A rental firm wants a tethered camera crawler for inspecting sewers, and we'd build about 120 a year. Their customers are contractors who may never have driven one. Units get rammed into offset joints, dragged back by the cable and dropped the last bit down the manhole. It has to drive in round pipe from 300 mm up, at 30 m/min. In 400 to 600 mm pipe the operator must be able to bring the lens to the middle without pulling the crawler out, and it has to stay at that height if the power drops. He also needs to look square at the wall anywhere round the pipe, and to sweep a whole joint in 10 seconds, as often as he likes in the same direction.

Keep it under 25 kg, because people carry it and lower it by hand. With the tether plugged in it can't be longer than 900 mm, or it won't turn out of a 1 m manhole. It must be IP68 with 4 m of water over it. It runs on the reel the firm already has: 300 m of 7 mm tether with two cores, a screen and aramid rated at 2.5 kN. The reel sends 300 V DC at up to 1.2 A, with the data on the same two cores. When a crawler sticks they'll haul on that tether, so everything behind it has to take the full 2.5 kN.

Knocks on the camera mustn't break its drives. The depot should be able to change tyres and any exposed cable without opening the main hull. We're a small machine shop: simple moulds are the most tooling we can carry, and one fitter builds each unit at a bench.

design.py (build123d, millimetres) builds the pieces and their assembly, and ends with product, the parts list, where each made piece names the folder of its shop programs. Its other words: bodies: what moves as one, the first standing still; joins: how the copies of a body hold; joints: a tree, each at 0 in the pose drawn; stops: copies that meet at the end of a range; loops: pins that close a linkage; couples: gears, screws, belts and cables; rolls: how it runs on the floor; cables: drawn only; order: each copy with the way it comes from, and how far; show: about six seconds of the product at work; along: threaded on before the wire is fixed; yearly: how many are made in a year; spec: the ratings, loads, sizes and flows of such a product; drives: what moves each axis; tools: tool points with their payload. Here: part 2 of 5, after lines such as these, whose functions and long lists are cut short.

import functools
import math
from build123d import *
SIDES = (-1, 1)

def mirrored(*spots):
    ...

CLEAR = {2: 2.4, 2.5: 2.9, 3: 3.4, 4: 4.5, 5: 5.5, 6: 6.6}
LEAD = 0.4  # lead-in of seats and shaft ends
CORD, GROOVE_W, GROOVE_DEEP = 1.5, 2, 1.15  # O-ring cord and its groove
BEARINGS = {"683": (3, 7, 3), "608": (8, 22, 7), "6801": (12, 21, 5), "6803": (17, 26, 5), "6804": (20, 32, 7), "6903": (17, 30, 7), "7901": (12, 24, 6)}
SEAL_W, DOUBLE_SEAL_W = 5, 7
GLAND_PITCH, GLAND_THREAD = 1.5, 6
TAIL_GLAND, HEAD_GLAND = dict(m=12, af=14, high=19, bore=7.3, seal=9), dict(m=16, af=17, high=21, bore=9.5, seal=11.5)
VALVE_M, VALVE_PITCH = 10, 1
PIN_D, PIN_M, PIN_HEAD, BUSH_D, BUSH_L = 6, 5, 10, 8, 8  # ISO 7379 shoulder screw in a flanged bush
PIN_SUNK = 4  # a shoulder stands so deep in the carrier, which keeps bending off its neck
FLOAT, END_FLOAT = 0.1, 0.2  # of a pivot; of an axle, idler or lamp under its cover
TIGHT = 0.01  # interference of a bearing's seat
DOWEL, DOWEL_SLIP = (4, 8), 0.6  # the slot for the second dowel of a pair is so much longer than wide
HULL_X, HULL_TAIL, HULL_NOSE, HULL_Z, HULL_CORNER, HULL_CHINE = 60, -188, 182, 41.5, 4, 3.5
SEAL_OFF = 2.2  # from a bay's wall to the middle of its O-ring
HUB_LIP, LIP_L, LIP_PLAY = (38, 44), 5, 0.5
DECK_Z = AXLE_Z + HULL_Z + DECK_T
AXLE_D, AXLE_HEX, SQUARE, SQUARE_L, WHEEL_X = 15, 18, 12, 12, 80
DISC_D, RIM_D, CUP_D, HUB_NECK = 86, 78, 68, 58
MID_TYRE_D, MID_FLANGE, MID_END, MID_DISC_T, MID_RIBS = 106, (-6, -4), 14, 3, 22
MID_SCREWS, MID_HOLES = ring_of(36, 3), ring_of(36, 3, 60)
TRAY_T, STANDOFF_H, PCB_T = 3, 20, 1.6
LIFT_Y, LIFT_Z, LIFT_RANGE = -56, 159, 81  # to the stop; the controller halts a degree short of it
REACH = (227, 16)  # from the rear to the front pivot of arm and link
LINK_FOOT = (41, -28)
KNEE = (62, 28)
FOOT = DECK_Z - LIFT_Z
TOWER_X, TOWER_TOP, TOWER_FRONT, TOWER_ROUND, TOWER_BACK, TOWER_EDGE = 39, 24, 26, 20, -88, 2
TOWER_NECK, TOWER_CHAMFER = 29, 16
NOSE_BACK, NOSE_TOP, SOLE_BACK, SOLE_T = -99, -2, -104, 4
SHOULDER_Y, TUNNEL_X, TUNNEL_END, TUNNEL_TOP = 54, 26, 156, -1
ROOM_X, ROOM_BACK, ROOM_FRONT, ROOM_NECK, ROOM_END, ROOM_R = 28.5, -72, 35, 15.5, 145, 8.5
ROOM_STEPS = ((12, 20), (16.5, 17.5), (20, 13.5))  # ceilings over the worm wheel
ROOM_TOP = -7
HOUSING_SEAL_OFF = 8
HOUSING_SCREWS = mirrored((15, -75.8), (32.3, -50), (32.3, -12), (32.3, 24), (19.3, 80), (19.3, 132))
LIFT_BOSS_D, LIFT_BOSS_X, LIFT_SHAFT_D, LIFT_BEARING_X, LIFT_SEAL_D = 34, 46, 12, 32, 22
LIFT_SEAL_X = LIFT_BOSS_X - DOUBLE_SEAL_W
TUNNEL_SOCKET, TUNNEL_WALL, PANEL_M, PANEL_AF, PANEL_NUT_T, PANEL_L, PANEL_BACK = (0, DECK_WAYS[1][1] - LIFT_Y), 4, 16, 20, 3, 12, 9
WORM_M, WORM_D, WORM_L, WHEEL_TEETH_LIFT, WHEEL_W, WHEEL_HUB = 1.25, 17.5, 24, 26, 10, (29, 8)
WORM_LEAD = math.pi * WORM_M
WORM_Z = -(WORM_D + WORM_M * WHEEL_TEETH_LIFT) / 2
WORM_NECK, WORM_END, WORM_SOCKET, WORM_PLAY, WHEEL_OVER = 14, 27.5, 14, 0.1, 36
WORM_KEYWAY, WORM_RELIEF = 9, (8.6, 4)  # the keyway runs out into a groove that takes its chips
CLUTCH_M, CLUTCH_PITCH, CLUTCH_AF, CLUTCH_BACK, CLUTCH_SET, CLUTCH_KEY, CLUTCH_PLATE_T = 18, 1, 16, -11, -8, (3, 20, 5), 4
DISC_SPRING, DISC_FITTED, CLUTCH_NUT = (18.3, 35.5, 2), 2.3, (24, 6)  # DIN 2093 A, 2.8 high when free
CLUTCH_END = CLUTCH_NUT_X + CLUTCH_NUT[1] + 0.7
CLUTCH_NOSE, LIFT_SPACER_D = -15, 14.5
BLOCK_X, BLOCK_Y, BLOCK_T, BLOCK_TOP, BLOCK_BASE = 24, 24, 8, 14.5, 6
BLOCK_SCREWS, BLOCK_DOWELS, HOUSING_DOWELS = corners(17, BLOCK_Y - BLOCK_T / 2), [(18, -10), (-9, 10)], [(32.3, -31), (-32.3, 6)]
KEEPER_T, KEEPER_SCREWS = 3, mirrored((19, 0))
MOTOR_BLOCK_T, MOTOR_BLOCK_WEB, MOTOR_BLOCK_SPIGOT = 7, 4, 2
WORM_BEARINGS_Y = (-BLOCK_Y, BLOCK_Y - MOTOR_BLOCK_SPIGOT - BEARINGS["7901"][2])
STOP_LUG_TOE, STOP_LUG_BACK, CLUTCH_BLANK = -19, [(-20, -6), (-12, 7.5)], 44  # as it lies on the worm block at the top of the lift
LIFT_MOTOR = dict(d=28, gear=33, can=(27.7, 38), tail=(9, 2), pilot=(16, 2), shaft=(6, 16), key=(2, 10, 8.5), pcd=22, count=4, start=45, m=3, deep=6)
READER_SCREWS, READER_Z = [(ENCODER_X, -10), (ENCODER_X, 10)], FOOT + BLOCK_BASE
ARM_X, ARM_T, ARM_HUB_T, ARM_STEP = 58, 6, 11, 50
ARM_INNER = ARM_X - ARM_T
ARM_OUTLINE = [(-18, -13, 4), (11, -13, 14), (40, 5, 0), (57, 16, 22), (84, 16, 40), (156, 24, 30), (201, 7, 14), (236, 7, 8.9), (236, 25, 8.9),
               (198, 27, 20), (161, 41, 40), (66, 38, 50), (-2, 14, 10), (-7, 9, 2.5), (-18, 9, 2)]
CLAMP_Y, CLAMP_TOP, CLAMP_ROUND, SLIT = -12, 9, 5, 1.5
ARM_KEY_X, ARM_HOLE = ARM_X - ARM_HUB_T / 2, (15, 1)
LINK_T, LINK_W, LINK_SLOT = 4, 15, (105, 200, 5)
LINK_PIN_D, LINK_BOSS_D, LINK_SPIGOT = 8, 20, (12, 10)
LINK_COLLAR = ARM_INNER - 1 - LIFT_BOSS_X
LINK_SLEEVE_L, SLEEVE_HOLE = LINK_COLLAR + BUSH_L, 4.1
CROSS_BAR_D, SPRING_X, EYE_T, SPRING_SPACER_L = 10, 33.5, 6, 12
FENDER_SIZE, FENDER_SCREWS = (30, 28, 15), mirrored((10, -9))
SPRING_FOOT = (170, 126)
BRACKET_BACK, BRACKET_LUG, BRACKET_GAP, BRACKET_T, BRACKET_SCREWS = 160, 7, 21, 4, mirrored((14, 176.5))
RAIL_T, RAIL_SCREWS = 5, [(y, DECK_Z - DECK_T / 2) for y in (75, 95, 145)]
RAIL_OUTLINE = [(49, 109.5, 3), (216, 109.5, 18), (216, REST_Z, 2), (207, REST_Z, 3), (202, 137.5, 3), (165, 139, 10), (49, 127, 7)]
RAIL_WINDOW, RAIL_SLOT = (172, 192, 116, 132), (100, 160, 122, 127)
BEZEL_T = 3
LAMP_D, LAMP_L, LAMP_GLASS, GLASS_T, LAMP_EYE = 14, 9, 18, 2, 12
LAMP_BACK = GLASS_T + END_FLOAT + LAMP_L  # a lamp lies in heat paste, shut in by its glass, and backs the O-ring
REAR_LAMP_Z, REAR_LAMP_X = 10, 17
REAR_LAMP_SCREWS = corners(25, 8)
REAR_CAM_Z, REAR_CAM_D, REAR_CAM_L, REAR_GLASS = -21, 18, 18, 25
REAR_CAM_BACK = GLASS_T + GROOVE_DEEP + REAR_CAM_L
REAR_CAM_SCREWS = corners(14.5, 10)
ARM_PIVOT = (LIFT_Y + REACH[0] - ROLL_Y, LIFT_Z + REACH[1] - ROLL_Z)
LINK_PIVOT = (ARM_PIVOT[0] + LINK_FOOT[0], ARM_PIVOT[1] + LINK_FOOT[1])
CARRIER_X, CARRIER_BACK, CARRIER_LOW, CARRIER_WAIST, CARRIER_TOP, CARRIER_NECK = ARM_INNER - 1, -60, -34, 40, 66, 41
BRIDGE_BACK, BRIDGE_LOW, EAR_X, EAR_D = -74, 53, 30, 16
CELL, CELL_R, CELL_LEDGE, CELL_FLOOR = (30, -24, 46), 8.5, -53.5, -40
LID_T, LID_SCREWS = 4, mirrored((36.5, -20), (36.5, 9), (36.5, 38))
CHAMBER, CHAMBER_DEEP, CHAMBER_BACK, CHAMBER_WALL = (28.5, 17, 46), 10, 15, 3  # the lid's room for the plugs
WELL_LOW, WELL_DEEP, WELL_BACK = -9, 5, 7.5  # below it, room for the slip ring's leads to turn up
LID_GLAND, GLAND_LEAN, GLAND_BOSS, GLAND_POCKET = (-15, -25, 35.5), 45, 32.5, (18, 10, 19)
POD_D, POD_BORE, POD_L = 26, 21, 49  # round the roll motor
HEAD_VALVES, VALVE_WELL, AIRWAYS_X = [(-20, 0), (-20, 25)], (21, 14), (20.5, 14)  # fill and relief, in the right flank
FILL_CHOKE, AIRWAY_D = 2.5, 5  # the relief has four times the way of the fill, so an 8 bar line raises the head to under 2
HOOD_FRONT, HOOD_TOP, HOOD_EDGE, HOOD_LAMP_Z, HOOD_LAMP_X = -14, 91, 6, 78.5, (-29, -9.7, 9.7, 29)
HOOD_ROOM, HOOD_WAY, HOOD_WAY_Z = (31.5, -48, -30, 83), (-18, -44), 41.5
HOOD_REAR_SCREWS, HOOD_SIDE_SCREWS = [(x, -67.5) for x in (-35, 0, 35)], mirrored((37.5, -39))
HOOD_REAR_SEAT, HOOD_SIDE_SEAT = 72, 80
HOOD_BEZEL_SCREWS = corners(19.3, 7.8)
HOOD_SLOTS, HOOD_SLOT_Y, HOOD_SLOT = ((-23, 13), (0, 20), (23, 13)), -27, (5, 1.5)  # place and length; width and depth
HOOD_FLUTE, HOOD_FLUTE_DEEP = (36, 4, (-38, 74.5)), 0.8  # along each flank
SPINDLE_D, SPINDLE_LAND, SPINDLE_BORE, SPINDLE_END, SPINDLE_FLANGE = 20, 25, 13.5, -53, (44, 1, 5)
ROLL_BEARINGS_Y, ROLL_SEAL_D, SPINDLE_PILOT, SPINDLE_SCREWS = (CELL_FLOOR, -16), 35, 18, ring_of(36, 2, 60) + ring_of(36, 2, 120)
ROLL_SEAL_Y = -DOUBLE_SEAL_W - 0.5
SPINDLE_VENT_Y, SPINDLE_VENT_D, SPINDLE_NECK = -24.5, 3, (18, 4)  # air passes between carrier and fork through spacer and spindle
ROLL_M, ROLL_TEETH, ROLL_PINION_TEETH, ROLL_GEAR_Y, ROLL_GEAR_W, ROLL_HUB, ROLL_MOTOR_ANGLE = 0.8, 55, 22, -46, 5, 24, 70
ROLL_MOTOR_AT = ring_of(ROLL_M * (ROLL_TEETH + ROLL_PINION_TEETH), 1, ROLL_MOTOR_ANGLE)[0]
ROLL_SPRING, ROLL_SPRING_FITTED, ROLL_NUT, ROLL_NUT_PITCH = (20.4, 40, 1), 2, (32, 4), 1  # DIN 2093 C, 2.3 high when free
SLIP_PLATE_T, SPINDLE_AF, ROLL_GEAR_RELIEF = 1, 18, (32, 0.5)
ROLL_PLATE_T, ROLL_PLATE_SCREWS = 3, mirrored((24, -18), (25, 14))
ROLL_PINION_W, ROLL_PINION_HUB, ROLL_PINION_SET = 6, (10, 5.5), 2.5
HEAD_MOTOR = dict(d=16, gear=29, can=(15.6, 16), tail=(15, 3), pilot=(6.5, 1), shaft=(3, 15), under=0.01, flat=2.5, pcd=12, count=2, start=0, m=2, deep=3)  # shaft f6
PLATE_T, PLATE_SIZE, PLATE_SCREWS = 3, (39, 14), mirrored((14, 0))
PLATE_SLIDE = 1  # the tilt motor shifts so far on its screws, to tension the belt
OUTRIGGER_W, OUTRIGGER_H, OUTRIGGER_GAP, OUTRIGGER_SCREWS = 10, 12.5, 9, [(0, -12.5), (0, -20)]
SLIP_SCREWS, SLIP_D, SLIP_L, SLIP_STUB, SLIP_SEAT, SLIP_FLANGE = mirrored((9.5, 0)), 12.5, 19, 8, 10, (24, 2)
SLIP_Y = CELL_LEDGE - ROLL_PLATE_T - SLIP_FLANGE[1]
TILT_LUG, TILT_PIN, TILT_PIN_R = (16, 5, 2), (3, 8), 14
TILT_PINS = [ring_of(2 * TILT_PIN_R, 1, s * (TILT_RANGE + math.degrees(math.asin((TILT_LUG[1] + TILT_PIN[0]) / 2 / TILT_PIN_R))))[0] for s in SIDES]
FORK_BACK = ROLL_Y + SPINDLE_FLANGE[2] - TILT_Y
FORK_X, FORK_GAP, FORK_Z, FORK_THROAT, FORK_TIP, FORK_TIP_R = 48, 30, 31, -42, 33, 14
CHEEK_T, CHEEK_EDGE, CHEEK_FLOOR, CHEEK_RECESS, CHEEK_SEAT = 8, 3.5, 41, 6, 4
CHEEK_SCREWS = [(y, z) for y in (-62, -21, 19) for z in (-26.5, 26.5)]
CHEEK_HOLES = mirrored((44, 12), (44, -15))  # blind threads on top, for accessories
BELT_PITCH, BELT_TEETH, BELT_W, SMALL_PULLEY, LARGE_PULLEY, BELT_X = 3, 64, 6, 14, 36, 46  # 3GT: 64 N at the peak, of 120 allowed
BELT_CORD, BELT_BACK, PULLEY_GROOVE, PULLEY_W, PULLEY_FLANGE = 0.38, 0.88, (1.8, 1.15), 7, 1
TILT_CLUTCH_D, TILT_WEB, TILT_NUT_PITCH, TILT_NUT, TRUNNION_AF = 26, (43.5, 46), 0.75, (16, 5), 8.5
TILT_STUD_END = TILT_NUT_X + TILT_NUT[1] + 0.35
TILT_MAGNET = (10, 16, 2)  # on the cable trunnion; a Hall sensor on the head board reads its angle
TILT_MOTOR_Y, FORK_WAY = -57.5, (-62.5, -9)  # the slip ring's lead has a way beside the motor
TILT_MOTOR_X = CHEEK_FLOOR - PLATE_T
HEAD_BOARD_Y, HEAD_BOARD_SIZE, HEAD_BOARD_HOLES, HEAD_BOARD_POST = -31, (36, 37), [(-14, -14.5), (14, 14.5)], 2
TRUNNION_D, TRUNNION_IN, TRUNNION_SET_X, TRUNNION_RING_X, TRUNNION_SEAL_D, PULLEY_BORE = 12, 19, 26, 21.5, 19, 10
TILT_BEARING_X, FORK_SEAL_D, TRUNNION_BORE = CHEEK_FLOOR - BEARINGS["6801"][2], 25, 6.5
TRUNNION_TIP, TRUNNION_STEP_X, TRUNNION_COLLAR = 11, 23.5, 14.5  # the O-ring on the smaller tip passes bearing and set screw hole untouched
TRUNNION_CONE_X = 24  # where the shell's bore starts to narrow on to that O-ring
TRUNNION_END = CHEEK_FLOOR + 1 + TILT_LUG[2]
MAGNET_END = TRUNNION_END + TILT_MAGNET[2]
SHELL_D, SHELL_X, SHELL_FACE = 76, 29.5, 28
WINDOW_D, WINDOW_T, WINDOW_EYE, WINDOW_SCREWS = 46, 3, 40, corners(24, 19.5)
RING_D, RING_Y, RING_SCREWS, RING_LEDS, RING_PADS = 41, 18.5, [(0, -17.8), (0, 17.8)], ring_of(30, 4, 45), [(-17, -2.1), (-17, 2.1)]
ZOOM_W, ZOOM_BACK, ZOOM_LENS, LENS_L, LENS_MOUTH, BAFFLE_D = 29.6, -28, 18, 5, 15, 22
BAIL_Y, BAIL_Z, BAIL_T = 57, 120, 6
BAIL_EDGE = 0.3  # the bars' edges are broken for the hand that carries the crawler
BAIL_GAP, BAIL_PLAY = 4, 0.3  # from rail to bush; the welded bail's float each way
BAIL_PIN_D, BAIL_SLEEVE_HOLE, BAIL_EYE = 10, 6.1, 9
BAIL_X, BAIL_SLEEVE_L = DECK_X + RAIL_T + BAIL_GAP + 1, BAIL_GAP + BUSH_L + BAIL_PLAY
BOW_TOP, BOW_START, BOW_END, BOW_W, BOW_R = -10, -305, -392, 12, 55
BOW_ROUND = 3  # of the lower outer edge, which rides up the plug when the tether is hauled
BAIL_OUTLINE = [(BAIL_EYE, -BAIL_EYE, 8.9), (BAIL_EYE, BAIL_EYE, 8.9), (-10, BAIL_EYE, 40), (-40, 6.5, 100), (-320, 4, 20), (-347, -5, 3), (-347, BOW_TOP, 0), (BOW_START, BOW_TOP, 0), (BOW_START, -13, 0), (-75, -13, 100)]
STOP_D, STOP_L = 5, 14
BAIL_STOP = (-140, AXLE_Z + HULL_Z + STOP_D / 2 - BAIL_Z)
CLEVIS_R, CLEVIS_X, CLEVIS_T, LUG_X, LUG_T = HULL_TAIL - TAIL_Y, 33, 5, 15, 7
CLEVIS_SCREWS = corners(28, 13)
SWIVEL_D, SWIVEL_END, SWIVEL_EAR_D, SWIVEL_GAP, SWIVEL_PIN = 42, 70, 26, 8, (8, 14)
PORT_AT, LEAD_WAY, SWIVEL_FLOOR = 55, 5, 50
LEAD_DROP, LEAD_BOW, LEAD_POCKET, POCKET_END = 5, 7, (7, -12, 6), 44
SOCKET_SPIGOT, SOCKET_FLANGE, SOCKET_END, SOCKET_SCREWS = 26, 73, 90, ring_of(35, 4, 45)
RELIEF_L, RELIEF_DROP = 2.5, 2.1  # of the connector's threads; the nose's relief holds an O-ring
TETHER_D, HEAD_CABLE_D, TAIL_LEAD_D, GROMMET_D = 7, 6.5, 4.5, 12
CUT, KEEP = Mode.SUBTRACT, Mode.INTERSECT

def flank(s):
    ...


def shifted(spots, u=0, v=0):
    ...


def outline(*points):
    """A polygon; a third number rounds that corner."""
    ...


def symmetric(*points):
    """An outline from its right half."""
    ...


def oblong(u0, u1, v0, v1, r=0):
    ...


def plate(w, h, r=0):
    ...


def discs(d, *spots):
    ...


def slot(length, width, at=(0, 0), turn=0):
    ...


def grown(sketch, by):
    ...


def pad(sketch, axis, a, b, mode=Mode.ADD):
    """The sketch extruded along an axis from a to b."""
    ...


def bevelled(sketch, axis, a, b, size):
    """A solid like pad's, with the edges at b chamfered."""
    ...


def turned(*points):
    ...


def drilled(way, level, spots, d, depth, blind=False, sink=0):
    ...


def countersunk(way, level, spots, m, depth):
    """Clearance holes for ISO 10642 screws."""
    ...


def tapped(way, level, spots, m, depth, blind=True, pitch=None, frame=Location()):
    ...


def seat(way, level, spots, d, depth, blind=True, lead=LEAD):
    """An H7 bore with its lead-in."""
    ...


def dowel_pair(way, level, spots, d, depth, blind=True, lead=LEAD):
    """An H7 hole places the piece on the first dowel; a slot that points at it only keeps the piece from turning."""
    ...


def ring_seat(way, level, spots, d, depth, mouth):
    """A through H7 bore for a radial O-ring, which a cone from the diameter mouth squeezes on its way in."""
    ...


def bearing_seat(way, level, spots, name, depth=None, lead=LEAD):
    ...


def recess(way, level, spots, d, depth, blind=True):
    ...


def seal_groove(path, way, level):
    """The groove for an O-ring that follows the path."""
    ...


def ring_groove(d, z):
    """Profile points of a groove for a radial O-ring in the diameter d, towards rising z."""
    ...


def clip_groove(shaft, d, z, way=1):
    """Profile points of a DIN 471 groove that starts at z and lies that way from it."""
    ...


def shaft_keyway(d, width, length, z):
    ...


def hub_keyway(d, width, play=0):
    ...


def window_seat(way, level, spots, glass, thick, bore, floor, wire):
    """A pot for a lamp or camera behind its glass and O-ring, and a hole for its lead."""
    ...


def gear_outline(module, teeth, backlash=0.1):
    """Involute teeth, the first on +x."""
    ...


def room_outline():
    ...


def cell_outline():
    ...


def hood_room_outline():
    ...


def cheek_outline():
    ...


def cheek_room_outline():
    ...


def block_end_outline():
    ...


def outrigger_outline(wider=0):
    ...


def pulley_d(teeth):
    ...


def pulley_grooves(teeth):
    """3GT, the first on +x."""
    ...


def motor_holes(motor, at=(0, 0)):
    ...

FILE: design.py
def make_middle_hub():
    (back, front), (inside, outside) = MID_FLANGE, HUB_LIP
    with BuildPart() as hub:
        turned((CUP_D, back, 1), (DISC_D, back), (DISC_D, front), (RIM_D, front), (RIM_D, MID_END, 1), (SQUARE, MID_END), (SQUARE, 0), (inside, 0), (inside, -LIP_L), (CUP_D, -LIP_L))
        pad(discs(CUP_D) - discs(outside), "Z", -LIP_L, 0, CUT)
        pad(plate(SQUARE, SQUARE), "Z", 0, MID_END, CUT)
        tapped("+Z", MID_END, MID_SCREWS, 3, 8)
    return hub.part


def make_middle_disc():
    with BuildPart() as disc:
        turned((CLEAR[6], 0), (DISC_D, 0), (DISC_D, MID_DISC_T, 0.8), (CLEAR[6], MID_DISC_T))
        countersunk("+Z", MID_DISC_T, MID_SCREWS, 3, MID_DISC_T)
        drilled("+Z", MID_DISC_T, MID_HOLES, 3.5, MID_DISC_T)
    return disc.part


# ================================================================ lift
def tower_plan():
    return symmetric((TOWER_NECK, TOWER_BACK), (TOWER_X, TOWER_BACK + TOWER_CHAMFER), (TOWER_X, SHOULDER_Y))


def make_lift_housing():
    sole = [(TOWER_X, SHOULDER_Y), (TUNNEL_X, SHOULDER_Y + TOWER_X - TUNNEL_X, 10.5), (TUNNEL_X, TUNNEL_END, 12)]
    with BuildPart() as housing:
        add(bevelled(tower_plan(), "Z", FOOT, TOWER_TOP, TOWER_EDGE))
        pad(outline((TOWER_BACK - 1, FOOT), (TOWER_FRONT, FOOT), (TOWER_FRONT, TOWER_TOP, TOWER_ROUND), (TOWER_BACK - 1, TOWER_TOP)), "X", -50, 50, KEEP)
        pad(symmetric((TOWER_X, TOWER_BACK + TOWER_CHAMFER), *sole), "Z", FOOT, TUNNEL_TOP)
        pad(symmetric((TOWER_NECK, NOSE_BACK, 2), (TOWER_X, TOWER_BACK + TOWER_CHAMFER)), "Z", FOOT, NOSE_TOP)
        pad(symmetric((TOWER_NECK + 2, SOLE_BACK, 4), (TOWER_X, TOWER_BACK + TOWER_CHAMFER)), "Z", FOOT, FOOT + SOLE_T)
        pad(discs(LIFT_BOSS_D) + discs(LINK_BOSS_D, LINK_FOOT), "X", -LIFT_BOSS_X, LIFT_BOSS_X)
        pad(room_outline(), "Z", FOOT, ROOM_TOP, CUT)
        for front, top in ROOM_STEPS:
            pad(oblong(-ROOM_X, ROOM_X, ROOM_BACK, front, ROOM_R), "Z", FOOT, top, CUT)
        seal_groove(grown(room_outline(), HOUSING_SEAL_OFF), "-Z", FOOT)
        tapped("-Z", FOOT, HOUSING_SCREWS, 4, 8)
        dowel_pair("-Z", FOOT, HOUSING_DOWELS, DOWEL[0], DOWEL[1] / 2 + 0.5, lead=0.3)
        pad(slot(34, PANEL_AF + 0.3, TUNNEL_SOCKET, 90), "Z", ROOM_TOP, TUNNEL_TOP - TUNNEL_WALL, CUT)
        recess("+Z", TUNNEL_TOP, [TUNNEL_SOCKET], PANEL_M + 0.2, TUNNEL_WALL, blind=False)
        for s in SIDES:
            seat(flank(s), s * LIFT_BOSS_X, [(0, 0)], LIFT_SEAL_D, LIFT_BOSS_X - LIFT_SEAL_X)
            bearing_seat(flank(s), s * LIFT_SEAL_X, [(0, 0)], "6801", LIFT_SEAL_X - LIFT_BEARING_X, 0.3)
            recess(flank(s), s * LIFT_BEARING_X, [(0, 0)], 18, LIFT_BEARING_X - ROOM_X + 2, blind=False)
            seat(flank(s), s * LIFT_BOSS_X, [LINK_FOOT], *LINK_SPIGOT)
            tapped(flank(s), s * (LIFT_BOSS_X - LINK_SPIGOT[1]), [LINK_FOOT], 4, 7)
        window_seat("-Y", TOWER_BACK, mirrored((REAR_LAMP_X, REAR_LAMP_Z)), LAMP_GLASS, GLASS_T, LAMP_D, LAMP_BACK, 6)
        window_seat("-Y", NOSE_BACK, [(0, REAR_CAM_Z)], REAR_GLASS, GLASS_T, REAR_CAM_D, REAR_CAM_BACK, 7)
        tapped("-Y", TOWER_BACK, shifted(REAR_LAMP_SCREWS, v=REAR_LAMP_Z), 2.5, 6)
        tapped("-Y", NOSE_BACK, shifted(REAR_CAM_SCREWS, v=REAR_CAM_Z), 2.5, 6)
    return housing.part


def bezel(sketch, eyes, screws, m=2.5):
    with BuildPart() as frame:
        pad(sketch - eyes, "Z", 0, BEZEL_T)
        drilled("+Z", BEZEL_T, screws, CLEAR[m], BEZEL_T)
    return frame.part


def make_rear_lamp_bezel():
    return bezel(plate(2 * TOWER_NECK, 23, 3), discs(LAMP_EYE, *mirrored((REAR_LAMP_X, 0))), REAR_LAMP_SCREWS)


def make_rear_camera_bezel():
    return bezel(plate(39, 29, 4), plate(20, 14, 5), REAR_CAM_SCREWS)


def make_lift_shaft():
    d, clip = LIFT_SHAFT_D, LIFT_BEARING_X + BEARINGS["6801"][2]
    with BuildPart() as shaft:
        turned((0, -ARM_X), (d, -ARM_X, 0.8), *clip_groove(12, d, -clip, -1), *clip_groove(12, d, clip), (d, ARM_X, 0.8), (0, ARM_X))
        shaft_keyway(d, *CLUTCH_KEY)
        for s in SIDES:
            shaft_keyway(d, 4, 8, s * ARM_KEY_X)
            drilled("+Z" if s > 0 else "-Z", s * ARM_X, [(0, 0)], 2, 4, blind=True, sink=4.5)
    return shaft.part


def make_lift_spacer():
    bore, long = LIFT_SHAFT_D + 0.1, LIFT_BEARING_X - CLUTCH_END - FLOAT / 2
    with BuildPart() as tube:
        turned((bore, 0), (LIFT_SPACER_D, 0), (LIFT_SPACER_D, long), (bore, long))
    return tube.part


def make_clutch_hub():
    """Its flats drive the plate, and its lug ends the lift before the gas springs reach their length."""
    bore, flange, face, sole = LIFT_SHAFT_D, WHEEL_HUB[0], -WHEEL_W / 2, WORM_Z + BLOCK_TOP
    with BuildSketch() as lugged:
        Circle(flange / 2)
        add(outline((0, 0), *reversed(STOP_LUG_BACK), (STOP_LUG_TOE, sole), (0, sole)))
        fillet(lugged.vertices().sort_by_distance((sole, sole, 0))[0], 4.5)
    with BuildPart() as hub:
        turned((bore, CLUTCH_NOSE), (CLUTCH_M, CLUTCH_NOSE), (CLUTCH_M, CLUTCH_BACK), (CLUTCH_BLANK, CLUTCH_BACK), (CLUTCH_BLANK, face),
               (CLUTCH_M, face), (CLUTCH_M, CLUTCH_END, 0.7), (bore, CLUTCH_END, LEAD))
        pad(discs(CLUTCH_BLANK + 2) - Rot(0, 0, -LIFT_RANGE) * lugged.sketch, "Z", CLUTCH_BACK, face, CUT)
        pad(discs(flange) - plate(flange, CLUTCH_AF), "Z", WHEEL_HUB[1] - 0.5, CLUTCH_END, CUT)
        pad(hub_keyway(bore, CLUTCH_KEY[0]), "Z", CLUTCH_NOSE, CLUTCH_END, CUT)
        tapped("-Y", -flange / 2, [(0, CLUTCH_SET)], 3, (flange - bore) / 2 + 2, blind=False)
    return hub.part


def keyed_plate(d, shaft, flats, thick, play):
    """A clutch's pressure plate, driven by two flats."""
    with BuildPart() as disc:
        pad(discs(d) - (discs(shaft + play) & plate(d, flats + play)), "Z", 0, thick)
    return disc.part


def make_clutch_plate():
    return keyed_plate(DISC_SPRING[1] + 0.5, CLUTCH_M, CLUTCH_AF, CLUTCH_PLATE_T, 0.3)


WORM_ROOT, WORM_TIP = WORM_D - 2.5 * WORM_M, WORM_D + 2 * WORM_M
WORM_GAP = WORM_LEAD / 2 + 0.1 - 2 * 1.25 * WORM_M * math.tan(math.radians(20))  # width of the groove's floor


def make_worm():
    """It runs in two bearings of its own; the motor's keyed shaft floats in its end."""
    (d, _, wide), (back, front) = BEARINGS["7901"], WORM_BEARINGS_Y
    half, socket, run_out = WORM_L / 2, LIFT_MOTOR["shaft"][0] + WORM_PLAY, WORM_END - WORM_KEYWAY
    rise = (WORM_TIP - WORM_ROOT) / 2 + 0.2
    spread = WORM_GAP / 2 + rise * math.tan(math.radians(20))
    groove = Plane.XZ * outline((WORM_ROOT / 2, -WORM_GAP / 2), (WORM_ROOT / 2 + rise, -spread), (WORM_ROOT / 2 + rise, spread), (WORM_ROOT / 2, WORM_GAP / 2))
    one_turn = Solid.sweep(groove.face(), Wire([Edge.make_helix(WORM_LEAD, WORM_LEAD, WORM_D / 2)]), is_frenet=True)
    with BuildPart() as worm:
        turned((0, back), (d, back, LEAD), (d, back + wide), (WORM_NECK, back + wide), (WORM_NECK, -half), (WORM_TIP, -half, 1.5), (WORM_TIP, half, 1.5),
               (WORM_NECK, half), (WORM_NECK, front), (d, front), (d, WORM_END, LEAD), (0, WORM_END))
        for k in range(-4, 3):
            add(Pos(0, 0, (k + 0.5) * WORM_LEAD) * one_turn, mode=CUT, clean=False)
        drilled("+Z", WORM_END, [(0, 0)], socket, WORM_SOCKET, blind=True, sink=socket + 2 * LEAD)
        pad(discs(WORM_RELIEF[0]), "Z", run_out - WORM_RELIEF[1], run_out, CUT)
        pad(hub_keyway(socket, LIFT_MOTOR["key"][0]), "Z", run_out, WORM_END, CUT)
    return worm.part


def make_worm_block():
    """Both bearing seats are one bore, which also centres the motor."""
    low = FOOT - WORM_Z
    with BuildPart() as block:
        pad(plate(2 * BLOCK_X, 2 * BLOCK_Y), "Z", low, BLOCK_TOP)
        pad(plate(2 * BLOCK_X, 2 * (BLOCK_Y - BLOCK_T)), "Z", low + BLOCK_BASE, BLOCK_TOP, CUT)
        for way, s in zip(("-Y", "+Y"), SIDES):
            seat(way, s * BLOCK_Y, [(0, 0)], BEARINGS["7901"][1], BLOCK_Y, blind=False)
            tapped(way, s * BLOCK_Y, KEEPER_SCREWS, 4, BLOCK_T, blind=False)
        tapped("+Z", low + BLOCK_BASE, READER_SCREWS, 3, BLOCK_BASE, blind=False)
        tapped("-Z", low, BLOCK_SCREWS, 4, 8)
        dowel_pair("-Z", low, BLOCK_DOWELS, DOWEL[0], DOWEL[1] / 2 + 0.5, lead=0.3)
    return block.part


def make_bearing_keeper():
    """Takes the worm's rearward thrust."""
    with BuildPart() as keeper:
        pad(block_end_outline() - discs(19), "Z", 0, KEEPER_T)
        drilled("+Z", KEEPER_T, KEEPER_SCREWS, CLEAR[4], KEEPER_T)
    return keeper.part


def make_motor_block():
    """Its face on the worm block is y = 0; its spigot takes the worm's forward thrust."""
    nose, floor = -MOTOR_BLOCK_SPIGOT, MOTOR_BLOCK_T - MOTOR_BLOCK_WEB
    with BuildPart() as block:
        pad(block_end_outline(), "Y", 0, MOTOR_BLOCK_T)
        add(bevelled(discs(BEARINGS["7901"][1] - 0.04), "Y", 0, nose, 0.3))
        recess("-Y", nose, [(0, 0)], 20, floor - nose)
        recess("-Y", nose, motor_holes(LIFT_MOTOR), 6, floor - nose)
        seat("-Y", floor, [(0, 0)], LIFT_MOTOR["pilot"][0], MOTOR_BLOCK_WEB, blind=False)
        drilled("-Y", floor, motor_holes(LIFT_MOTOR), CLEAR[3], MOTOR_BLOCK_WEB)
        drilled("-Y", 0, KEEPER_SCREWS, CLEAR[4], MOTOR_BLOCK_T)
    return block.part


def arm(s):
    """The lift arm on side s, with its outer face on x = 0 and its shaft on the x axis."""
    inward, (end, low, _) = flank(-s), ARM_OUTLINE[0]
    with BuildPart() as lever:
        pad(outline(*ARM_OUTLINE), "X", 0, -s * ARM_HUB_T)
        pad(oblong(ARM_STEP, 250, -20, 50), "X", -s * ARM_T, -s * ARM_HUB_T, CUT)
        pad(oblong(*sorted((0, -s * ARM_HUB_T)), end, 250, CLAMP_ROUND), "Z", -20, 50, KEEP)
        seat(inward, -s * ARM_HUB_T, [(0, 0)], LIFT_SHAFT_D, ARM_HUB_T, blind=False)
        seat(inward, -s * ARM_T, [REACH], BUSH_D, ARM_T, blind=False)
        countersunk(flank(s), 0, [KNEE], 3, ARM_T)
        drilled(flank(s), 0, [ARM_HOLE], CLEAR[3], ARM_T, blind=True)
        pad(hub_keyway(LIFT_SHAFT_D, 4), "X", 0, -s * ARM_HUB_T, CUT)
        pad(oblong(-20, 0, -SLIT / 2, SLIT / 2), "X", 0, -s * ARM_HUB_T, CUT)
        screw = [(-s * ARM_HUB_T / 2, CLAMP_Y)]
        drilled("+Z", CLAMP_TOP, screw, CLEAR[4], CLAMP_TOP - SLIT / 2)
        tapped("+Z", -SLIT / 2, screw, 4, -SLIT / 2 - low, blind=False)
    return lever.part


def make_right_arm():
    return arm(1)


def make_left_arm():
    return arm(-1)


LINK_L = math.hypot(*REACH)


def make_lower_link():
    start, end, wide = LINK_SLOT
    with BuildPart() as link:
        pad(slot(LINK_L + LINK_W, LINK_W, (LINK_L / 2, 0)) - slot(end - start, wide, ((start + end) / 2, 0)), "Z", -LINK_T / 2, LINK_T / 2)
        seat("+Z", LINK_T / 2, [(0, 0)], LINK_PIN_D + BUSH_D - PIN_D, LINK_T, blind=False)
        seat("+Z", LINK_T / 2, [(LINK_L, 0)], BUSH_D, LINK_T, blind=False)
    return link.part


def make_cross_bar():
    with BuildPart() as bar:
        turned((0, -ARM_INNER), (PIN_D, -ARM_INNER, LEAD), (PIN_D, -SPRING_X), (CROSS_BAR_D, -SPRING_X, LEAD),
               (CROSS_BAR_D, SPRING_X, LEAD), (PIN_D, SPRING_X), (PIN_D, ARM_INNER, LEAD), (0, ARM_INNER))
        for way, end in (("-Z", -ARM_INNER), ("+Z", ARM_INNER)):
            tapped(way, end, [(0, 0)], 3, 7.5)
    return bar.part


def make_cable_fender():
    """Keeps the head's cable off the cross bar, on which two screws clamp it."""
    wide, long, high = FENDER_SIZE
    with BuildPart() as fender:
        pad(plate(long, high, 2) - oblong(-long, 0, -SLIT / 2, SLIT / 2), "X", -wide / 2, wide / 2)
        seat("+X", wide / 2, [(0, 0)], CROSS_BAR_D, wide, blind=False)
        drilled("+Z", high / 2, FENDER_SCREWS, CLEAR[3], (high - SLIT) / 2)
        tapped("+Z", -SLIT / 2, FENDER_SCREWS, 3, (high - SLIT) / 2, blind=False)
    return fender.part


def make_spring_spacer():
    with BuildPart() as tube:
        turned((PIN_D + 0.1, 0), (12, 0, 0.3), (12, SPRING_SPACER_L, 0.3), (PIN_D + 0.1, SPRING_SPACER_L))
    return tube.part


def pivot_sleeve(d, bore, collar, end, *spigot):
    """A screw draws its collar on to the frame, and the bush turns on its journal."""
    journal = d - 0.02
    with BuildPart() as sleeve:
        turned(*(spigot or [(bore, 0)]), (d + 6, 0, 0.3), (d + 6, collar, 0.3), (journal, collar), (journal, end, 0.2), (bore, end))
    return sleeve.part


def make_link_sleeve():
    d, start = LINK_SPIGOT[0] - 0.01, 0.5 - LINK_SPIGOT[1]
    return pivot_sleeve(LINK_PIN_D, SLEEVE_HOLE, LINK_COLLAR, LINK_SLEEVE_L, (SLEEVE_HOLE, start), (d, start, 0.3), (d, 0))


def make_bail_sleeve():
    return pivot_sleeve(BAIL_PIN_D, BAIL_SLEEVE_HOLE, BAIL_GAP - BAIL_PLAY, BAIL_SLEEVE_L)


def make_spring_bracket():
    """About the gas springs' lower pivot."""
    y, z = SPRING_FOOT
    low, lug = DECK_Z - z, BRACKET_LUG
    with BuildPart() as bracket:
        pad(oblong(-SPRING_X, SPRING_X, BRACKET_BACK - y, HULL_NOSE - y), "Z", low, low + BRACKET_T)
        drilled("+Z", low + BRACKET_T, shifted(BRACKET_SCREWS, v=-y), CLEAR[4], BRACKET_T)
        for s in SIDES:
            pad(oblong(-lug, lug, low, lug), "X", s * BRACKET_GAP, s * SPRING_X)
            tapped(flank(s), s * SPRING_X, [(0, 0)], PIN_M, 11)
    return bracket.part


def make_side_rail():
    """Carries the bail, and on its horn the folded lift; about the bail's pivot."""
    with BuildPart() as rail:
        pad(Pos(-BAIL_Y, -BAIL_Z) * (outline(*RAIL_OUTLINE) - oblong(*RAIL_WINDOW, 3) - oblong(*RAIL_SLOT, 2.4)), "Z", 0, RAIL_T)
        drilled("+Z", RAIL_T, shifted(RAIL_SCREWS, -BAIL_Y, -BAIL_Z), CLEAR[4], RAIL_T)
        tapped("+Z", RAIL_T, [(0, 0)], 6, RAIL_T, blind=False)
    return rail.part

# ================================================================ carrier
def make_carrier():
    front_bearing, wide = ROLL_BEARINGS_Y[1], BEARINGS["6804"][2]
    (y, z), valve_x = ARM_PIVOT, CARRIER_X - VALVE_WELL[1]
    with BuildSketch() as ear:
        add(oblong(y, BRIDGE_BACK, BRIDGE_LOW, CARRIER_TOP) + discs(EAR_D, ARM_PIVOT))
        fillet(ear.vertices().sort_by_distance((y + EAR_D / 2, CARRIER_TOP, 0))[:2].sort_by(Axis.X)[0], 3.2)
    with BuildPart() as carrier:
        pad(symmetric((CARRIER_NECK, CARRIER_LOW), (CARRIER_X, CARRIER_LOW + 10), (CARRIER_X, CARRIER_WAIST, 2), (CARRIER_NECK, CARRIER_WAIST), (CARRIER_NECK, CARRIER_TOP)), "Y", CARRIER_BACK, 0)
        pad(oblong(BRIDGE_BACK, CARRIER_BACK, BRIDGE_LOW, CARRIER_TOP), "X", -CARRIER_NECK, CARRIER_NECK)
        for s in SIDES:
            pad(ear.sketch, "X", s * EAR_X, s * CARRIER_NECK)
            pad(discs(EAR_D, ARM_PIVOT), "X", s * EAR_X, s * CARRIER_X)
            seat(flank(s), s * CARRIER_X, [ARM_PIVOT, LINK_PIVOT], PIN_D, PIN_SUNK, lead=0.3)
            tapped(flank(s), s * (CARRIER_X - PIN_SUNK), [ARM_PIVOT, LINK_PIVOT], PIN_M, 11)
        pad(cell_outline(), "Y", CARRIER_BACK, CELL_LEDGE, CUT)
        tapped("-Y", CARRIER_BACK, LID_SCREWS, 3, 7.5)
        for at, teeth in (((0, 0), ROLL_TEETH), (ROLL_MOTOR_AT, ROLL_PINION_TEETH)):
            recess("-Y", CELL_LEDGE, [at], ROLL_M * (teeth + 4), CELL_FLOOR - CELL_LEDGE)
        tapped("-Y", CELL_LEDGE, ROLL_PLATE_SCREWS, 3, 8.5)
        bearing_seat("-Y", CELL_FLOOR, [(0, 0)], "6804")
        seat("+Y", 0, [(0, 0)], ROLL_SEAL_D, -ROLL_SEAL_Y)
        bearing_seat("+Y", ROLL_SEAL_Y, [(0, 0)], "6804", ROLL_SEAL_Y - front_bearing)
        recess("+Y", front_bearing, [(0, 0)], 29, front_bearing - CELL_FLOOR - wide, blind=False)
        recess("+X", CARRIER_X, HEAD_VALVES, *VALVE_WELL)
        tapped("+X", valve_x, HEAD_VALVES, VALVE_M, 10, True, VALVE_PITCH)
        for at, d, x in zip(HEAD_VALVES, (FILL_CHOKE, AIRWAY_D), AIRWAYS_X):
            drilled("+X", valve_x - 12, [at], d, valve_x - 11 - AIRWAYS_X[1], blind=True)
            drilled("-Y", CELL_FLOOR, [(x, at[1])], AIRWAY_D, at[0] + 1 - CELL_FLOOR, blind=True)
        drilled("-Y", CELL_LEDGE, [(HOOD_WAY[0], HOOD_WAY_Z)], 8, HOOD_WAY[1] + 4 - CELL_LEDGE, blind=True)
        drilled("+Z", CARRIER_TOP, [HOOD_WAY], 6, CARRIER_TOP - HOOD_WAY_Z)
        tapped("+Z", CARRIER_TOP, HOOD_REAR_SCREWS, 4, 7.5)
        tapped("+Z", CARRIER_TOP, HOOD_SIDE_SCREWS, 3, 7.5)
    return carrier.part


GLAND_FACE = Pos(*LID_GLAND) * Rot(GLAND_LEAN, 0, 0)


def make_carrier_lid():
    """Its inner face on y = 0."""
    (half, low, high), (x, y, z), (u, v), (wide, tall, deep) = CHAMBER, LID_GLAND, ROLL_MOTOR_AT, GLAND_POCKET
    chamber, well, top, slope = oblong(-half, half, low, high, 6.5), oblong(-half, half, WELL_LOW, high, 6.5), high + CHAMBER_WALL, math.tan(math.radians(GLAND_LEAN))
    r = POD_D / 2
    with BuildPart() as boss:
        pad(outline((-LID_T, 0), (-LID_T, top), (-GLAND_BOSS, top), (-GLAND_BOSS, z + (GLAND_BOSS + y) / slope), (-CHAMBER_BACK, z + (CHAMBER_BACK + y) / slope, 6.2), (-CHAMBER_BACK, 0)), "X", -CARRIER_NECK, u)
        pad(grown(chamber, CHAMBER_WALL), "Y", 0, -GLAND_BOSS, KEEP)
    with BuildPart() as lid:
        pad(oblong(-CARRIER_NECK, CARRIER_NECK, CELL[1] - 6.5, CELL[2] + 6.5, 6), "Y", 0, -LID_T)
        pad(grown(well, CHAMBER_WALL), "Y", -LID_T, -WELL_BACK)
        pad(grown(chamber, CHAMBER_WALL), "Y", -WELL_BACK, -CHAMBER_BACK)
        add(boss.part)
        pad(outline((u - r, v - r, 2), (u + r, v - r, r), (u + r, top, 6), (u - r, top)), "Y", -CHAMBER_BACK, -GLAND_BOSS)
        pad(discs(POD_D, ROLL_MOTOR_AT), "Y", -GLAND_BOSS, -POD_L)
        pad(well, "Y", 0, -WELL_DEEP, CUT)
        pad(chamber, "Y", 0, -CHAMBER_DEEP, CUT)
        pad(oblong(x - wide / 2, x + wide / 2, high - tall, high, 4.5), "Y", 0, -deep, CUT)
        recess("+Y", -CHAMBER_DEEP, [ROLL_MOTOR_AT], POD_BORE, POD_L - 3 - CHAMBER_DEEP)
        seal_groove(grown(cell_outline(), SEAL_OFF), "+Y", 0)
        countersunk("-Y", -LID_T, LID_SCREWS, 3, LID_T)
        tapped("-Y", 0, [(0, 0)], HEAD_GLAND["m"], GLAND_THREAD - 0.5, True, GLAND_PITCH, GLAND_FACE)
    return lid.part


def make_roll_plate():
    """Shuts the gears off from the wiring, and carries roll motor, slip ring and plugs; z runs rearward from the ledge."""
    with BuildPart() as partition:
        pad(grown(cell_outline(), -0.15) - slot(20, 8, (HOOD_WAY[0], HOOD_WAY_Z + 6), 90), "Z", 0, ROLL_PLATE_T)
        drilled("+Z", ROLL_PLATE_T, [(0, 0)], SLIP_D + 0.2, ROLL_PLATE_T)
        drilled("+Z", ROLL_PLATE_T, [ROLL_MOTOR_AT], HEAD_MOTOR["pilot"][0] + 0.1, ROLL_PLATE_T)
        countersunk("+Z", ROLL_PLATE_T, ROLL_PLATE_SCREWS, 3, ROLL_PLATE_T)
        countersunk("-Z", 0, motor_holes(HEAD_MOTOR, ROLL_MOTOR_AT), 2, ROLL_PLATE_T)
        tapped("+Z", ROLL_PLATE_T, SLIP_SCREWS, 2, ROLL_PLATE_T, blind=False)
    return partition.part


def make_lamp_hood():
    """In the carrier's coordinates."""
    with BuildPart() as hood:
        pad(outline((BRIDGE_BACK, CARRIER_TOP), (HOOD_FRONT, CARRIER_TOP), (HOOD_FRONT, HOOD_TOP, 2), (BRIDGE_BACK + 16, HOOD_TOP, 26), (BRIDGE_BACK, CARRIER_TOP + 12, 8)), "X", -CARRIER_NECK, CARRIER_NECK)
        pad(symmetric((CARRIER_NECK, CARRIER_TOP), (CARRIER_NECK, HOOD_TOP + 0.1, 2 * HOOD_EDGE)), "Y", BRIDGE_BACK, HOOD_FRONT, KEEP)
        for x, y in HOOD_REAR_SCREWS:
            pad(oblong(x - 5 - 10 * (x < 0), x + 5 + 10 * (x > 0), y - 15, y + 5, 3.5), "Z", HOOD_REAR_SEAT, HOOD_TOP, CUT)
        for x, y in HOOD_SIDE_SCREWS:
            pad(slot(20, 7, (x + math.copysign(6.5, x), y)), "Z", HOOD_SIDE_SEAT, HOOD_TOP, CUT)
        for x, long in HOOD_SLOTS:
            pad(slot(long, HOOD_SLOT[0], (x, HOOD_SLOT_Y)), "Z", HOOD_TOP - HOOD_SLOT[1], HOOD_TOP, CUT)
        for s in SIDES:
            pad(slot(*HOOD_FLUTE), "X", s * (CARRIER_NECK - HOOD_FLUTE_DEEP), s * CARRIER_NECK, CUT)
        pad(hood_room_outline(), "Z", CARRIER_TOP, HOOD_ROOM[3], CUT)
        seal_groove(grown(hood_room_outline(), SEAL_OFF), "-Z", CARRIER_TOP)
        drilled("+Z", HOOD_REAR_SEAT, HOOD_REAR_SCREWS, CLEAR[4], HOOD_REAR_SEAT - CARRIER_TOP)
        drilled("+Z", HOOD_SIDE_SEAT, HOOD_SIDE_SCREWS, CLEAR[3], HOOD_SIDE_SEAT - CARRIER_TOP)
        window_seat("+Y", HOOD_FRONT, [(x, HOOD_LAMP_Z) for x in HOOD_LAMP_X], LAMP_GLASS, GLASS_T, LAMP_D, LAMP_BACK, 9.5)
        tapped("+Y", HOOD_FRONT, shifted(HOOD_BEZEL_SCREWS, v=HOOD_LAMP_Z), 2.5, 6)
    return hood.part


def make_hood_bezel():
    return bezel(plate(78, 22, 8), discs(LAMP_EYE, *[(x, 0) for x in HOOD_LAMP_X]), HOOD_BEZEL_SCREWS)


def make_roll_spindle():
    """z runs forward from the carrier's face."""
    d, (flange, back, front), shoulder = SPINDLE_D, SPINDLE_FLANGE, ROLL_BEARINGS_Y[1] + BEARINGS["6804"][2]
    socket, neck, (a, b) = SLIP_Y + SLIP_L + 0.5, SPINDLE_NECK[0], [SPINDLE_VENT_Y + s * SPINDLE_NECK[1] / 2 for s in SIDES]
    with BuildPart() as spindle:
        turned((SPINDLE_BORE, SPINDLE_END), (d, SPINDLE_END, 0.7), (d, a), (neck, a), (neck, b), (d, b), (d, shoulder), (SPINDLE_LAND, shoulder, 0.8), (SPINDLE_LAND, back),
               (flange, back, LEAD), (flange, front, LEAD), (SPINDLE_PILOT - 0.04, front), (SPINDLE_PILOT - 0.04, front + 2, LEAD), (SLIP_SEAT, front + 2), (SLIP_SEAT, socket), (SPINDLE_BORE, socket))
        pad(discs(flange) - plate(flange, SPINDLE_AF), "Z", SPINDLE_END, ROLL_GEAR_Y + ROLL_GEAR_RELIEF[1], CUT)
        countersunk("-Z", back, SPINDLE_SCREWS, 3, front - back)
        drilled("+X", neck / 2, [(0, SPINDLE_VENT_Y)], SPINDLE_VENT_D, (neck - SLIP_SEAT) / 2 + 1)
    return spindle.part


def make_roll_spacer():
    """Between the inner rings: it keeps the clutch's force off the balls."""
    bore, long = SPINDLE_D + 0.1, ROLL_BEARINGS_Y[1] - ROLL_BEARINGS_Y[0] - BEARINGS["6804"][2]
    with BuildPart() as tube:
        turned((bore, 0), (ROLL_HUB, 0), (ROLL_HUB, long), (bore, long, LEAD))
        drilled("+X", ROLL_HUB / 2, [(0, long / 2)], SPINDLE_VENT_D, (ROLL_HUB - bore) / 2 + 1)
    return tube.part


def make_roll_gear():
    tip, bore, long = ROLL_M * (ROLL_TEETH + 2), SPINDLE_D + 0.05, CELL_FLOOR - ROLL_GEAR_Y
    relief, deep = ROLL_GEAR_RELIEF
    with BuildPart() as gear:
        turned((bore, deep), (relief, deep), (relief, 0), (tip, 0), (tip, ROLL_GEAR_W), (ROLL_HUB, ROLL_GEAR_W), (ROLL_HUB, long), (bore, long, LEAD))
        pad(gear_outline(ROLL_M, ROLL_TEETH, 0.08), "Z", 0, long, KEEP)
    return gear.part


def make_roll_clutch_plate():
    return keyed_plate(ROLL_SPRING[1], SPINDLE_D, SPINDLE_AF, SLIP_PLATE_T, 0.1)


def make_roll_pinion():
    tip, bore, (hub, long) = ROLL_M * (ROLL_PINION_TEETH + 2), HEAD_MOTOR["shaft"][0], ROLL_PINION_HUB
    with BuildPart() as pinion:
        turned((bore, -long), (hub, -long, 0.3), (hub, 0), (tip, 0), (tip, ROLL_PINION_W), (bore, ROLL_PINION_W))
        pad(gear_outline(ROLL_M, ROLL_PINION_TEETH, 0.08), "Z", -long, ROLL_PINION_W, KEEP)
        tapped("+X", hub / 2, [(0, -ROLL_PINION_SET)], 2.5, hub / 2 - 0.5, blind=False)
    return pinion.part


def make_motor_plate():
    """The motor seats on z = 0."""
    with BuildPart() as mount:
        pad(slot(*PLATE_SIZE) + outrigger_outline(), "Z", 0, PLATE_T)
        drilled("+Z", PLATE_T, [(0, 0)], HEAD_MOTOR["pilot"][0] + 0.1, PLATE_T)
        countersunk("+Z", PLATE_T, motor_holes(HEAD_MOTOR), 2, PLATE_T)
        drilled("+Z", PLATE_T, PLATE_SCREWS, 3.2 + PLATE_SLIDE, PLATE_T)
        countersunk("-Z", 0, OUTRIGGER_SCREWS, 3, PLATE_T)
    return mount.part


def make_outrigger():
    """Its foot on z = 0, its bearing over the origin."""
    gap, lip = OUTRIGGER_GAP, OUTRIGGER_GAP + BEARINGS["683"][2]
    with BuildPart() as outrigger:
        pad(outrigger_outline(), "Z", 0, OUTRIGGER_H)
        pad(plate(2 * gap, 2 * gap), "Z", 0, gap, CUT)
        bearing_seat("-Z", gap, [(0, 0)], "683", lead=0.2)
        drilled("-Z", lip, [(0, 0)], 6, OUTRIGGER_H - lip)
        tapped("-Z", 0, OUTRIGGER_SCREWS, 3, 8)
    return outrigger.part


# ================================================================ camera head
def make_fork():
    posts = shifted(HEAD_BOARD_HOLES, HEAD_BOARD_Y)
    with BuildPart() as fork:
        pad(cheek_outline(), "X", -FORK_X, FORK_X)
        pad(oblong(-FORK_GAP, FORK_GAP, FORK_THROAT, 60), "Z", -FORK_Z, FORK_Z, CUT)
        for s in SIDES:
            pad(cheek_room_outline(), "X", s * CHEEK_FLOOR, s * FORK_X, CUT)
            seal_groove(grown(cheek_room_outline(), SEAL_OFF), flank(s), s * FORK_X)
            seat(flank(s), s * CHEEK_FLOOR, [(0, 0)], *BEARINGS["6801"][1:])  # a push fit: the bearing goes in on its trunnion, by hand
            seat(flank(s), s * TILT_BEARING_X, [(0, 0)], TRUNNION_SEAL_D, SEAL_W, lead=0.3)
            recess(flank(s), s * (TILT_BEARING_X - SEAL_W), [(0, 0)], 14, TILT_BEARING_X - SEAL_W - FORK_GAP, blind=False)
            tapped(flank(s), s * FORK_X, CHEEK_SCREWS, 3, 7.5)
        pad(slot(PLATE_SIZE[0] + 0.4, PLATE_SIZE[1] + 0.4 + PLATE_SLIDE, (TILT_MOTOR_Y, 0), 90), "X", TILT_MOTOR_X, CHEEK_FLOOR, CUT)
        pad(Pos(TILT_MOTOR_Y, 0) * Rot(0, 0, 90) * outrigger_outline(3), "X", TILT_MOTOR_X, CHEEK_FLOOR, CUT)
        tapped("+X", TILT_MOTOR_X, [(TILT_MOTOR_Y, z) for z, _ in PLATE_SCREWS], 3, 7.5)
        recess("+X", CHEEK_FLOOR, [(TILT_MOTOR_Y, 0)], 17, CHEEK_FLOOR, blind=False)
        recess("-X", -CHEEK_FLOOR, [(TILT_MOTOR_Y, 0)], 17, CHEEK_FLOOR, blind=False)
        drilled("-X", -CHEEK_FLOOR, [FORK_WAY], 8, CHEEK_FLOOR - 2, blind=True)
        drilled("-X", -CHEEK_FLOOR, TILT_PINS, TILT_PIN[0], TILT_PIN[1] + CHEEK_FLOOR - TRUNNION_END, blind=True)
        pad(discs(6, *posts), "X", -CHEEK_FLOOR, -CHEEK_FLOOR - HEAD_BOARD_POST)
        tapped("-X", -CHEEK_FLOOR - HEAD_BOARD_POST, posts, 2.5, 5.5)
        tapped("+Z", FORK_Z, CHEEK_HOLES, 3, 5)
        seat("-Y", FORK_BACK, [(0, 0)], SPINDLE_PILOT, 2.5)
        recess("-Y", FORK_BACK + 2.5, [(0, 0)], 16, 12, blind=False)
        seal_groove(discs(FORK_SEAL_D), "-Y", FORK_BACK)
        tapped("-Y", FORK_BACK, SPINDLE_SCREWS, 3, 7.5)
    return fork.part


def make_cheek_cover():
    """Its inner face on x = 0, the outer toward +x."""
    with BuildPart() as cover:
        add(bevelled(cheek_outline(), "X", 0, CHEEK_T, CHEEK_EDGE))
        pad(cheek_room_outline(), "X", 0, CHEEK_RECESS, CUT)
        recess("+X", CHEEK_T, CHEEK_SCREWS, 6, CHEEK_T - CHEEK_SEAT)
        drilled("+X", CHEEK_SEAT, CHEEK_SCREWS, CLEAR[3], CHEEK_SEAT)
    return cover.part


def screw_flat(d, z):
    pad(oblong(-d, d, z - 2, z + 2), "X", d / 2 - 1, d, CUT)


def trunnion(*outer_end):
    """z runs outward from the head's middle."""
    tip, d, journal, step = TRUNNION_TIP - 0.03, TRUNNION_D - 0.03, TRUNNION_D + TIGHT, FORK_GAP + 0.5
    turned((outer_end[-1][0], TRUNNION_IN), (tip, TRUNNION_IN, LEAD), *ring_groove(tip, TRUNNION_RING_X), (tip, TRUNNION_STEP_X), (d, TRUNNION_STEP_X + 0.8), (d, step - 0.5),
           (journal, step), (journal, CHEEK_FLOOR), (TRUNNION_COLLAR, CHEEK_FLOOR), (TRUNNION_COLLAR, CHEEK_FLOOR + 1), *outer_end)
    screw_flat(TRUNNION_D, TRUNNION_SET_X)


def make_drive_trunnion():
    """Its flange is one face of the tilt's clutch, and its flats drive the other."""
    back, (face, web) = CHEEK_FLOOR + 1, TILT_WEB
    with BuildPart() as pin:
        trunnion((TILT_CLUTCH_D, back), (TILT_CLUTCH_D, face), (PULLEY_BORE, face), (PULLEY_BORE, TILT_STUD_END, 0.5), (0, TILT_STUD_END))
        pad(discs(TILT_CLUTCH_D) - plate(TILT_CLUTCH_D, TRUNNION_AF), "Z", web - 0.3, TILT_STUD_END, CUT)
    return pin.part


def make_tilt_pulley():
    """z as on the trunnion; the clutch lies in its cup."""
    (a, b), over, cup, bore = [BELT_X + s * PULLEY_W / 2 for s in SIDES], pulley_d(LARGE_PULLEY), TILT_CLUTCH_D + 1, PULLEY_BORE + 0.05
    with BuildPart() as pulley:
        turned((bore, TILT_WEB[0]), (cup, TILT_WEB[0]), (cup, a), (over, a), (over, b), (over + 2.5, b), (over + 2.5, b + PULLEY_FLANGE), (cup, b + PULLEY_FLANGE),
               (cup, TILT_WEB[1]), (bore, TILT_WEB[1]))
        pad(pulley_grooves(LARGE_PULLEY), "Z", a, b, CUT)
    return pulley.part


def make_tilt_clutch_plate():
    return keyed_plate(TILT_CLUTCH_D, PULLEY_BORE, TRUNNION_AF, SLIP_PLATE_T, 0.1)


def make_cable_trunnion():
    """Its lug meets a pin at each end of the tilt, and its spigot carries the magnet."""
    long, wide, _ = TILT_LUG
    blank, spigot = 2 * long + 1, TILT_MAGNET[0] - 0.05
    with BuildPart() as pin:
        trunnion((blank, CHEEK_FLOOR + 1), (blank, TRUNNION_END), (spigot, TRUNNION_END), (spigot, MAGNET_END), (TRUNNION_BORE, MAGNET_END, 0.8))
        pad(discs(blank + 2) - discs(TRUNNION_COLLAR) - oblong(0, long, -wide / 2, wide / 2), "Z", CHEEK_FLOOR + 1, TRUNNION_END, CUT)
    return pin.part


def make_camera_shell():
    wide, step = ZOOM_W + 0.4, WINDOW_T + GROOVE_DEEP
    with BuildPart() as shell:
        pad(discs(SHELL_D) & oblong(-SHELL_D, SHELL_FACE, -SHELL_D, SHELL_D), "X", -SHELL_X, SHELL_X)
        recess("+Y", SHELL_FACE, [(0, 0)], WINDOW_D + 0.1, step)
        recess("+Y", SHELL_FACE - step, [(0, 0)], RING_D + 1, SHELL_FACE - step - RING_Y)
        pad(plate(wide, wide, 6.2) + plate(2 * TRUNNION_IN - 1, 13, 6.2), "Y", ZOOM_BACK, RING_Y, CUT)
        tapped("+Y", RING_Y, RING_SCREWS, 2, 5.5)
        tapped("+Y", SHELL_FACE, WINDOW_SCREWS, 3, 6.5)
        for s in SIDES:
            seat(flank(s), s * SHELL_X, [(0, 0)], TRUNNION_D, SHELL_X - TRUNNION_CONE_X)
            ring_seat(flank(s), s * TRUNNION_CONE_X, [(0, 0)], TRUNNION_TIP, TRUNNION_CONE_X - wide / 2, TRUNNION_D)
        drilled("+Y", SHELL_FACE, mirrored((TRUNNION_SET_X, 0)), CLEAR[3], 13)
        tapped("+Y", SHELL_FACE - 13, mirrored((TRUNNION_SET_X, 0)), 3, 10, blind=False)
    return shell.part


def make_window_bezel():
    return bezel(plate(2 * SHELL_X, 50, 5), discs(WINDOW_EYE), WINDOW_SCREWS, 3)


def make_lamp_ring():
    with BuildPart() as board:
        pad(discs(RING_D) - discs(ZOOM_LENS + 1), "Z", 0, PCB_T)
        drilled("+Z", PCB_T, RING_SCREWS, 2.2, PCB_T)
    return board.part


def make_head_board():
    with BuildPart() as board:
        pad(plate(*HEAD_BOARD_SIZE, 2), "Z", 0, PCB_T)
        drilled("+Z", PCB_T, [(u, -v) for u, v in HEAD_BOARD_HOLES], 2.7, PCB_T)
    return board.part


# ================================================================ bail and tail
def make_bail_bar():
    with BuildPart() as bar:
        pad(outline(*BAIL_OUTLINE), "Z", 0, BAIL_T)
        chamfer(bar.edges().filter_by(Plane.XY), BAIL_EDGE)
        seat("+Z", BAIL_T, [(0, 0)], BAIL_PIN_D + BUSH_D - PIN_D, BAIL_T, blind=False)
        seat("+Z", BAIL_T, [BAIL_STOP], STOP_D, BAIL_T, blind=False)
    return bar.part


def make_bail_bow():
    """Its open end on y = 0."""
    x, end = BAIL_X + BAIL_T, BOW_END - BOW_START
    with BuildPart() as bow:
        pad(symmetric((x, end, BOW_R), (x, 0)), "Z", 0, BAIL_T)
        fillet(bow.edges().group_by(Axis.Z)[0].sort_by(Axis.Y)[:-1], BOW_ROUND)
        pad(symmetric((x - BOW_W, end + BOW_W, BOW_R - BOW_W), (x - BOW_W, 1)), "Z", 0, BAIL_T, CUT)
    return bow.part


def make_tail_clevis():
    r, high = CLEVIS_R, SWIVEL_D / 2
    with BuildPart() as clevis:
        pad(plate(2 * CLEVIS_X, 2 * high, 4), "Y", r - CLEVIS_T, r)
        for s in SIDES:  # the lower corners, rounded only a little, are the swivel's rest
            pad(outline((r, -high), (r, high), (-r, high, high), (-r, -high, 5)), "X", s * LUG_X, s * (LUG_X + LUG_T))
            seat(flank(s), s * (LUG_X + LUG_T), [(0, 0)], SWIVEL_PIN[0], LUG_T, blind=False)
        drilled("-Y", r - CLEVIS_T, CLEVIS_SCREWS, CLEAR[4], CLEVIS_T)
        drilled("-Y", r - CLEVIS_T, [(0, -LEAD_DROP)], GROMMET_D, CLEVIS_T)
    return clevis.part


def make_tail_swivel():
    """z runs rearward from the pivot, y up, and the pivot lies on x."""
    ear, wide = SWIVEL_EAR_D / 2, LUG_X - 0.2
    with BuildPart() as swivel:
        turned((0, -ear), (SWIVEL_D, -ear), (SWIVEL_D, SWIVEL_END, 0.8), (SOCKET_SPIGOT, SWIVEL_END, 0.8), (SOCKET_SPIGOT, SWIVEL_FLOOR), (0, SWIVEL_FLOOR))
        pad(plate(60, 60) - oblong(-wide, wide, -30, 30), "Z", -ear, CLEVIS_R, CUT)
        pad(oblong(-30, 30, -30, CLEVIS_R) - discs(SWIVEL_EAR_D) - oblong(-ear, ear, 0, 30), "X", -30, 30, CUT)
        pad(oblong(-SWIVEL_GAP, SWIVEL_GAP, -30, 30), "Z", -ear, CLEVIS_R, CUT)
        pad(oblong(-LEAD_POCKET[0], *LEAD_POCKET, 6.5), "Z", CLEVIS_R, POCKET_END, CUT)
        drilled("-Z", POCKET_END, [(0, -LEAD_DROP)], LEAD_WAY, SWIVEL_FLOOR - POCKET_END, sink=LEAD_WAY + 3)
        for s in SIDES:
            seat(flank(s), s * wide, [(0, 0)], SWIVEL_PIN[0] + 0.05, wide - SWIVEL_GAP, blind=False)
        tapped("+Z", SWIVEL_END, SOCKET_SCREWS, 3, 8.5)
        recess("-Y", -SWIVEL_D / 2, [(0, PORT_AT)], 11, 1)
        tapped("-Y", 1 - SWIVEL_D / 2, [(0, PORT_AT)], 6, (SWIVEL_D - SOCKET_SPIGOT) / 2, blind=False)  # port for potting the lead
    return swivel.part


def male_thread(m, shoulder, end):
    """Profile points from a shoulder through the relief to the thread's end."""
    core, way = m - RELIEF_DROP, math.copysign(RELIEF_L, end - shoulder)
    return [(core, shoulder), (core, shoulder + way), (m, shoulder + way), (m, end, 1.2)]
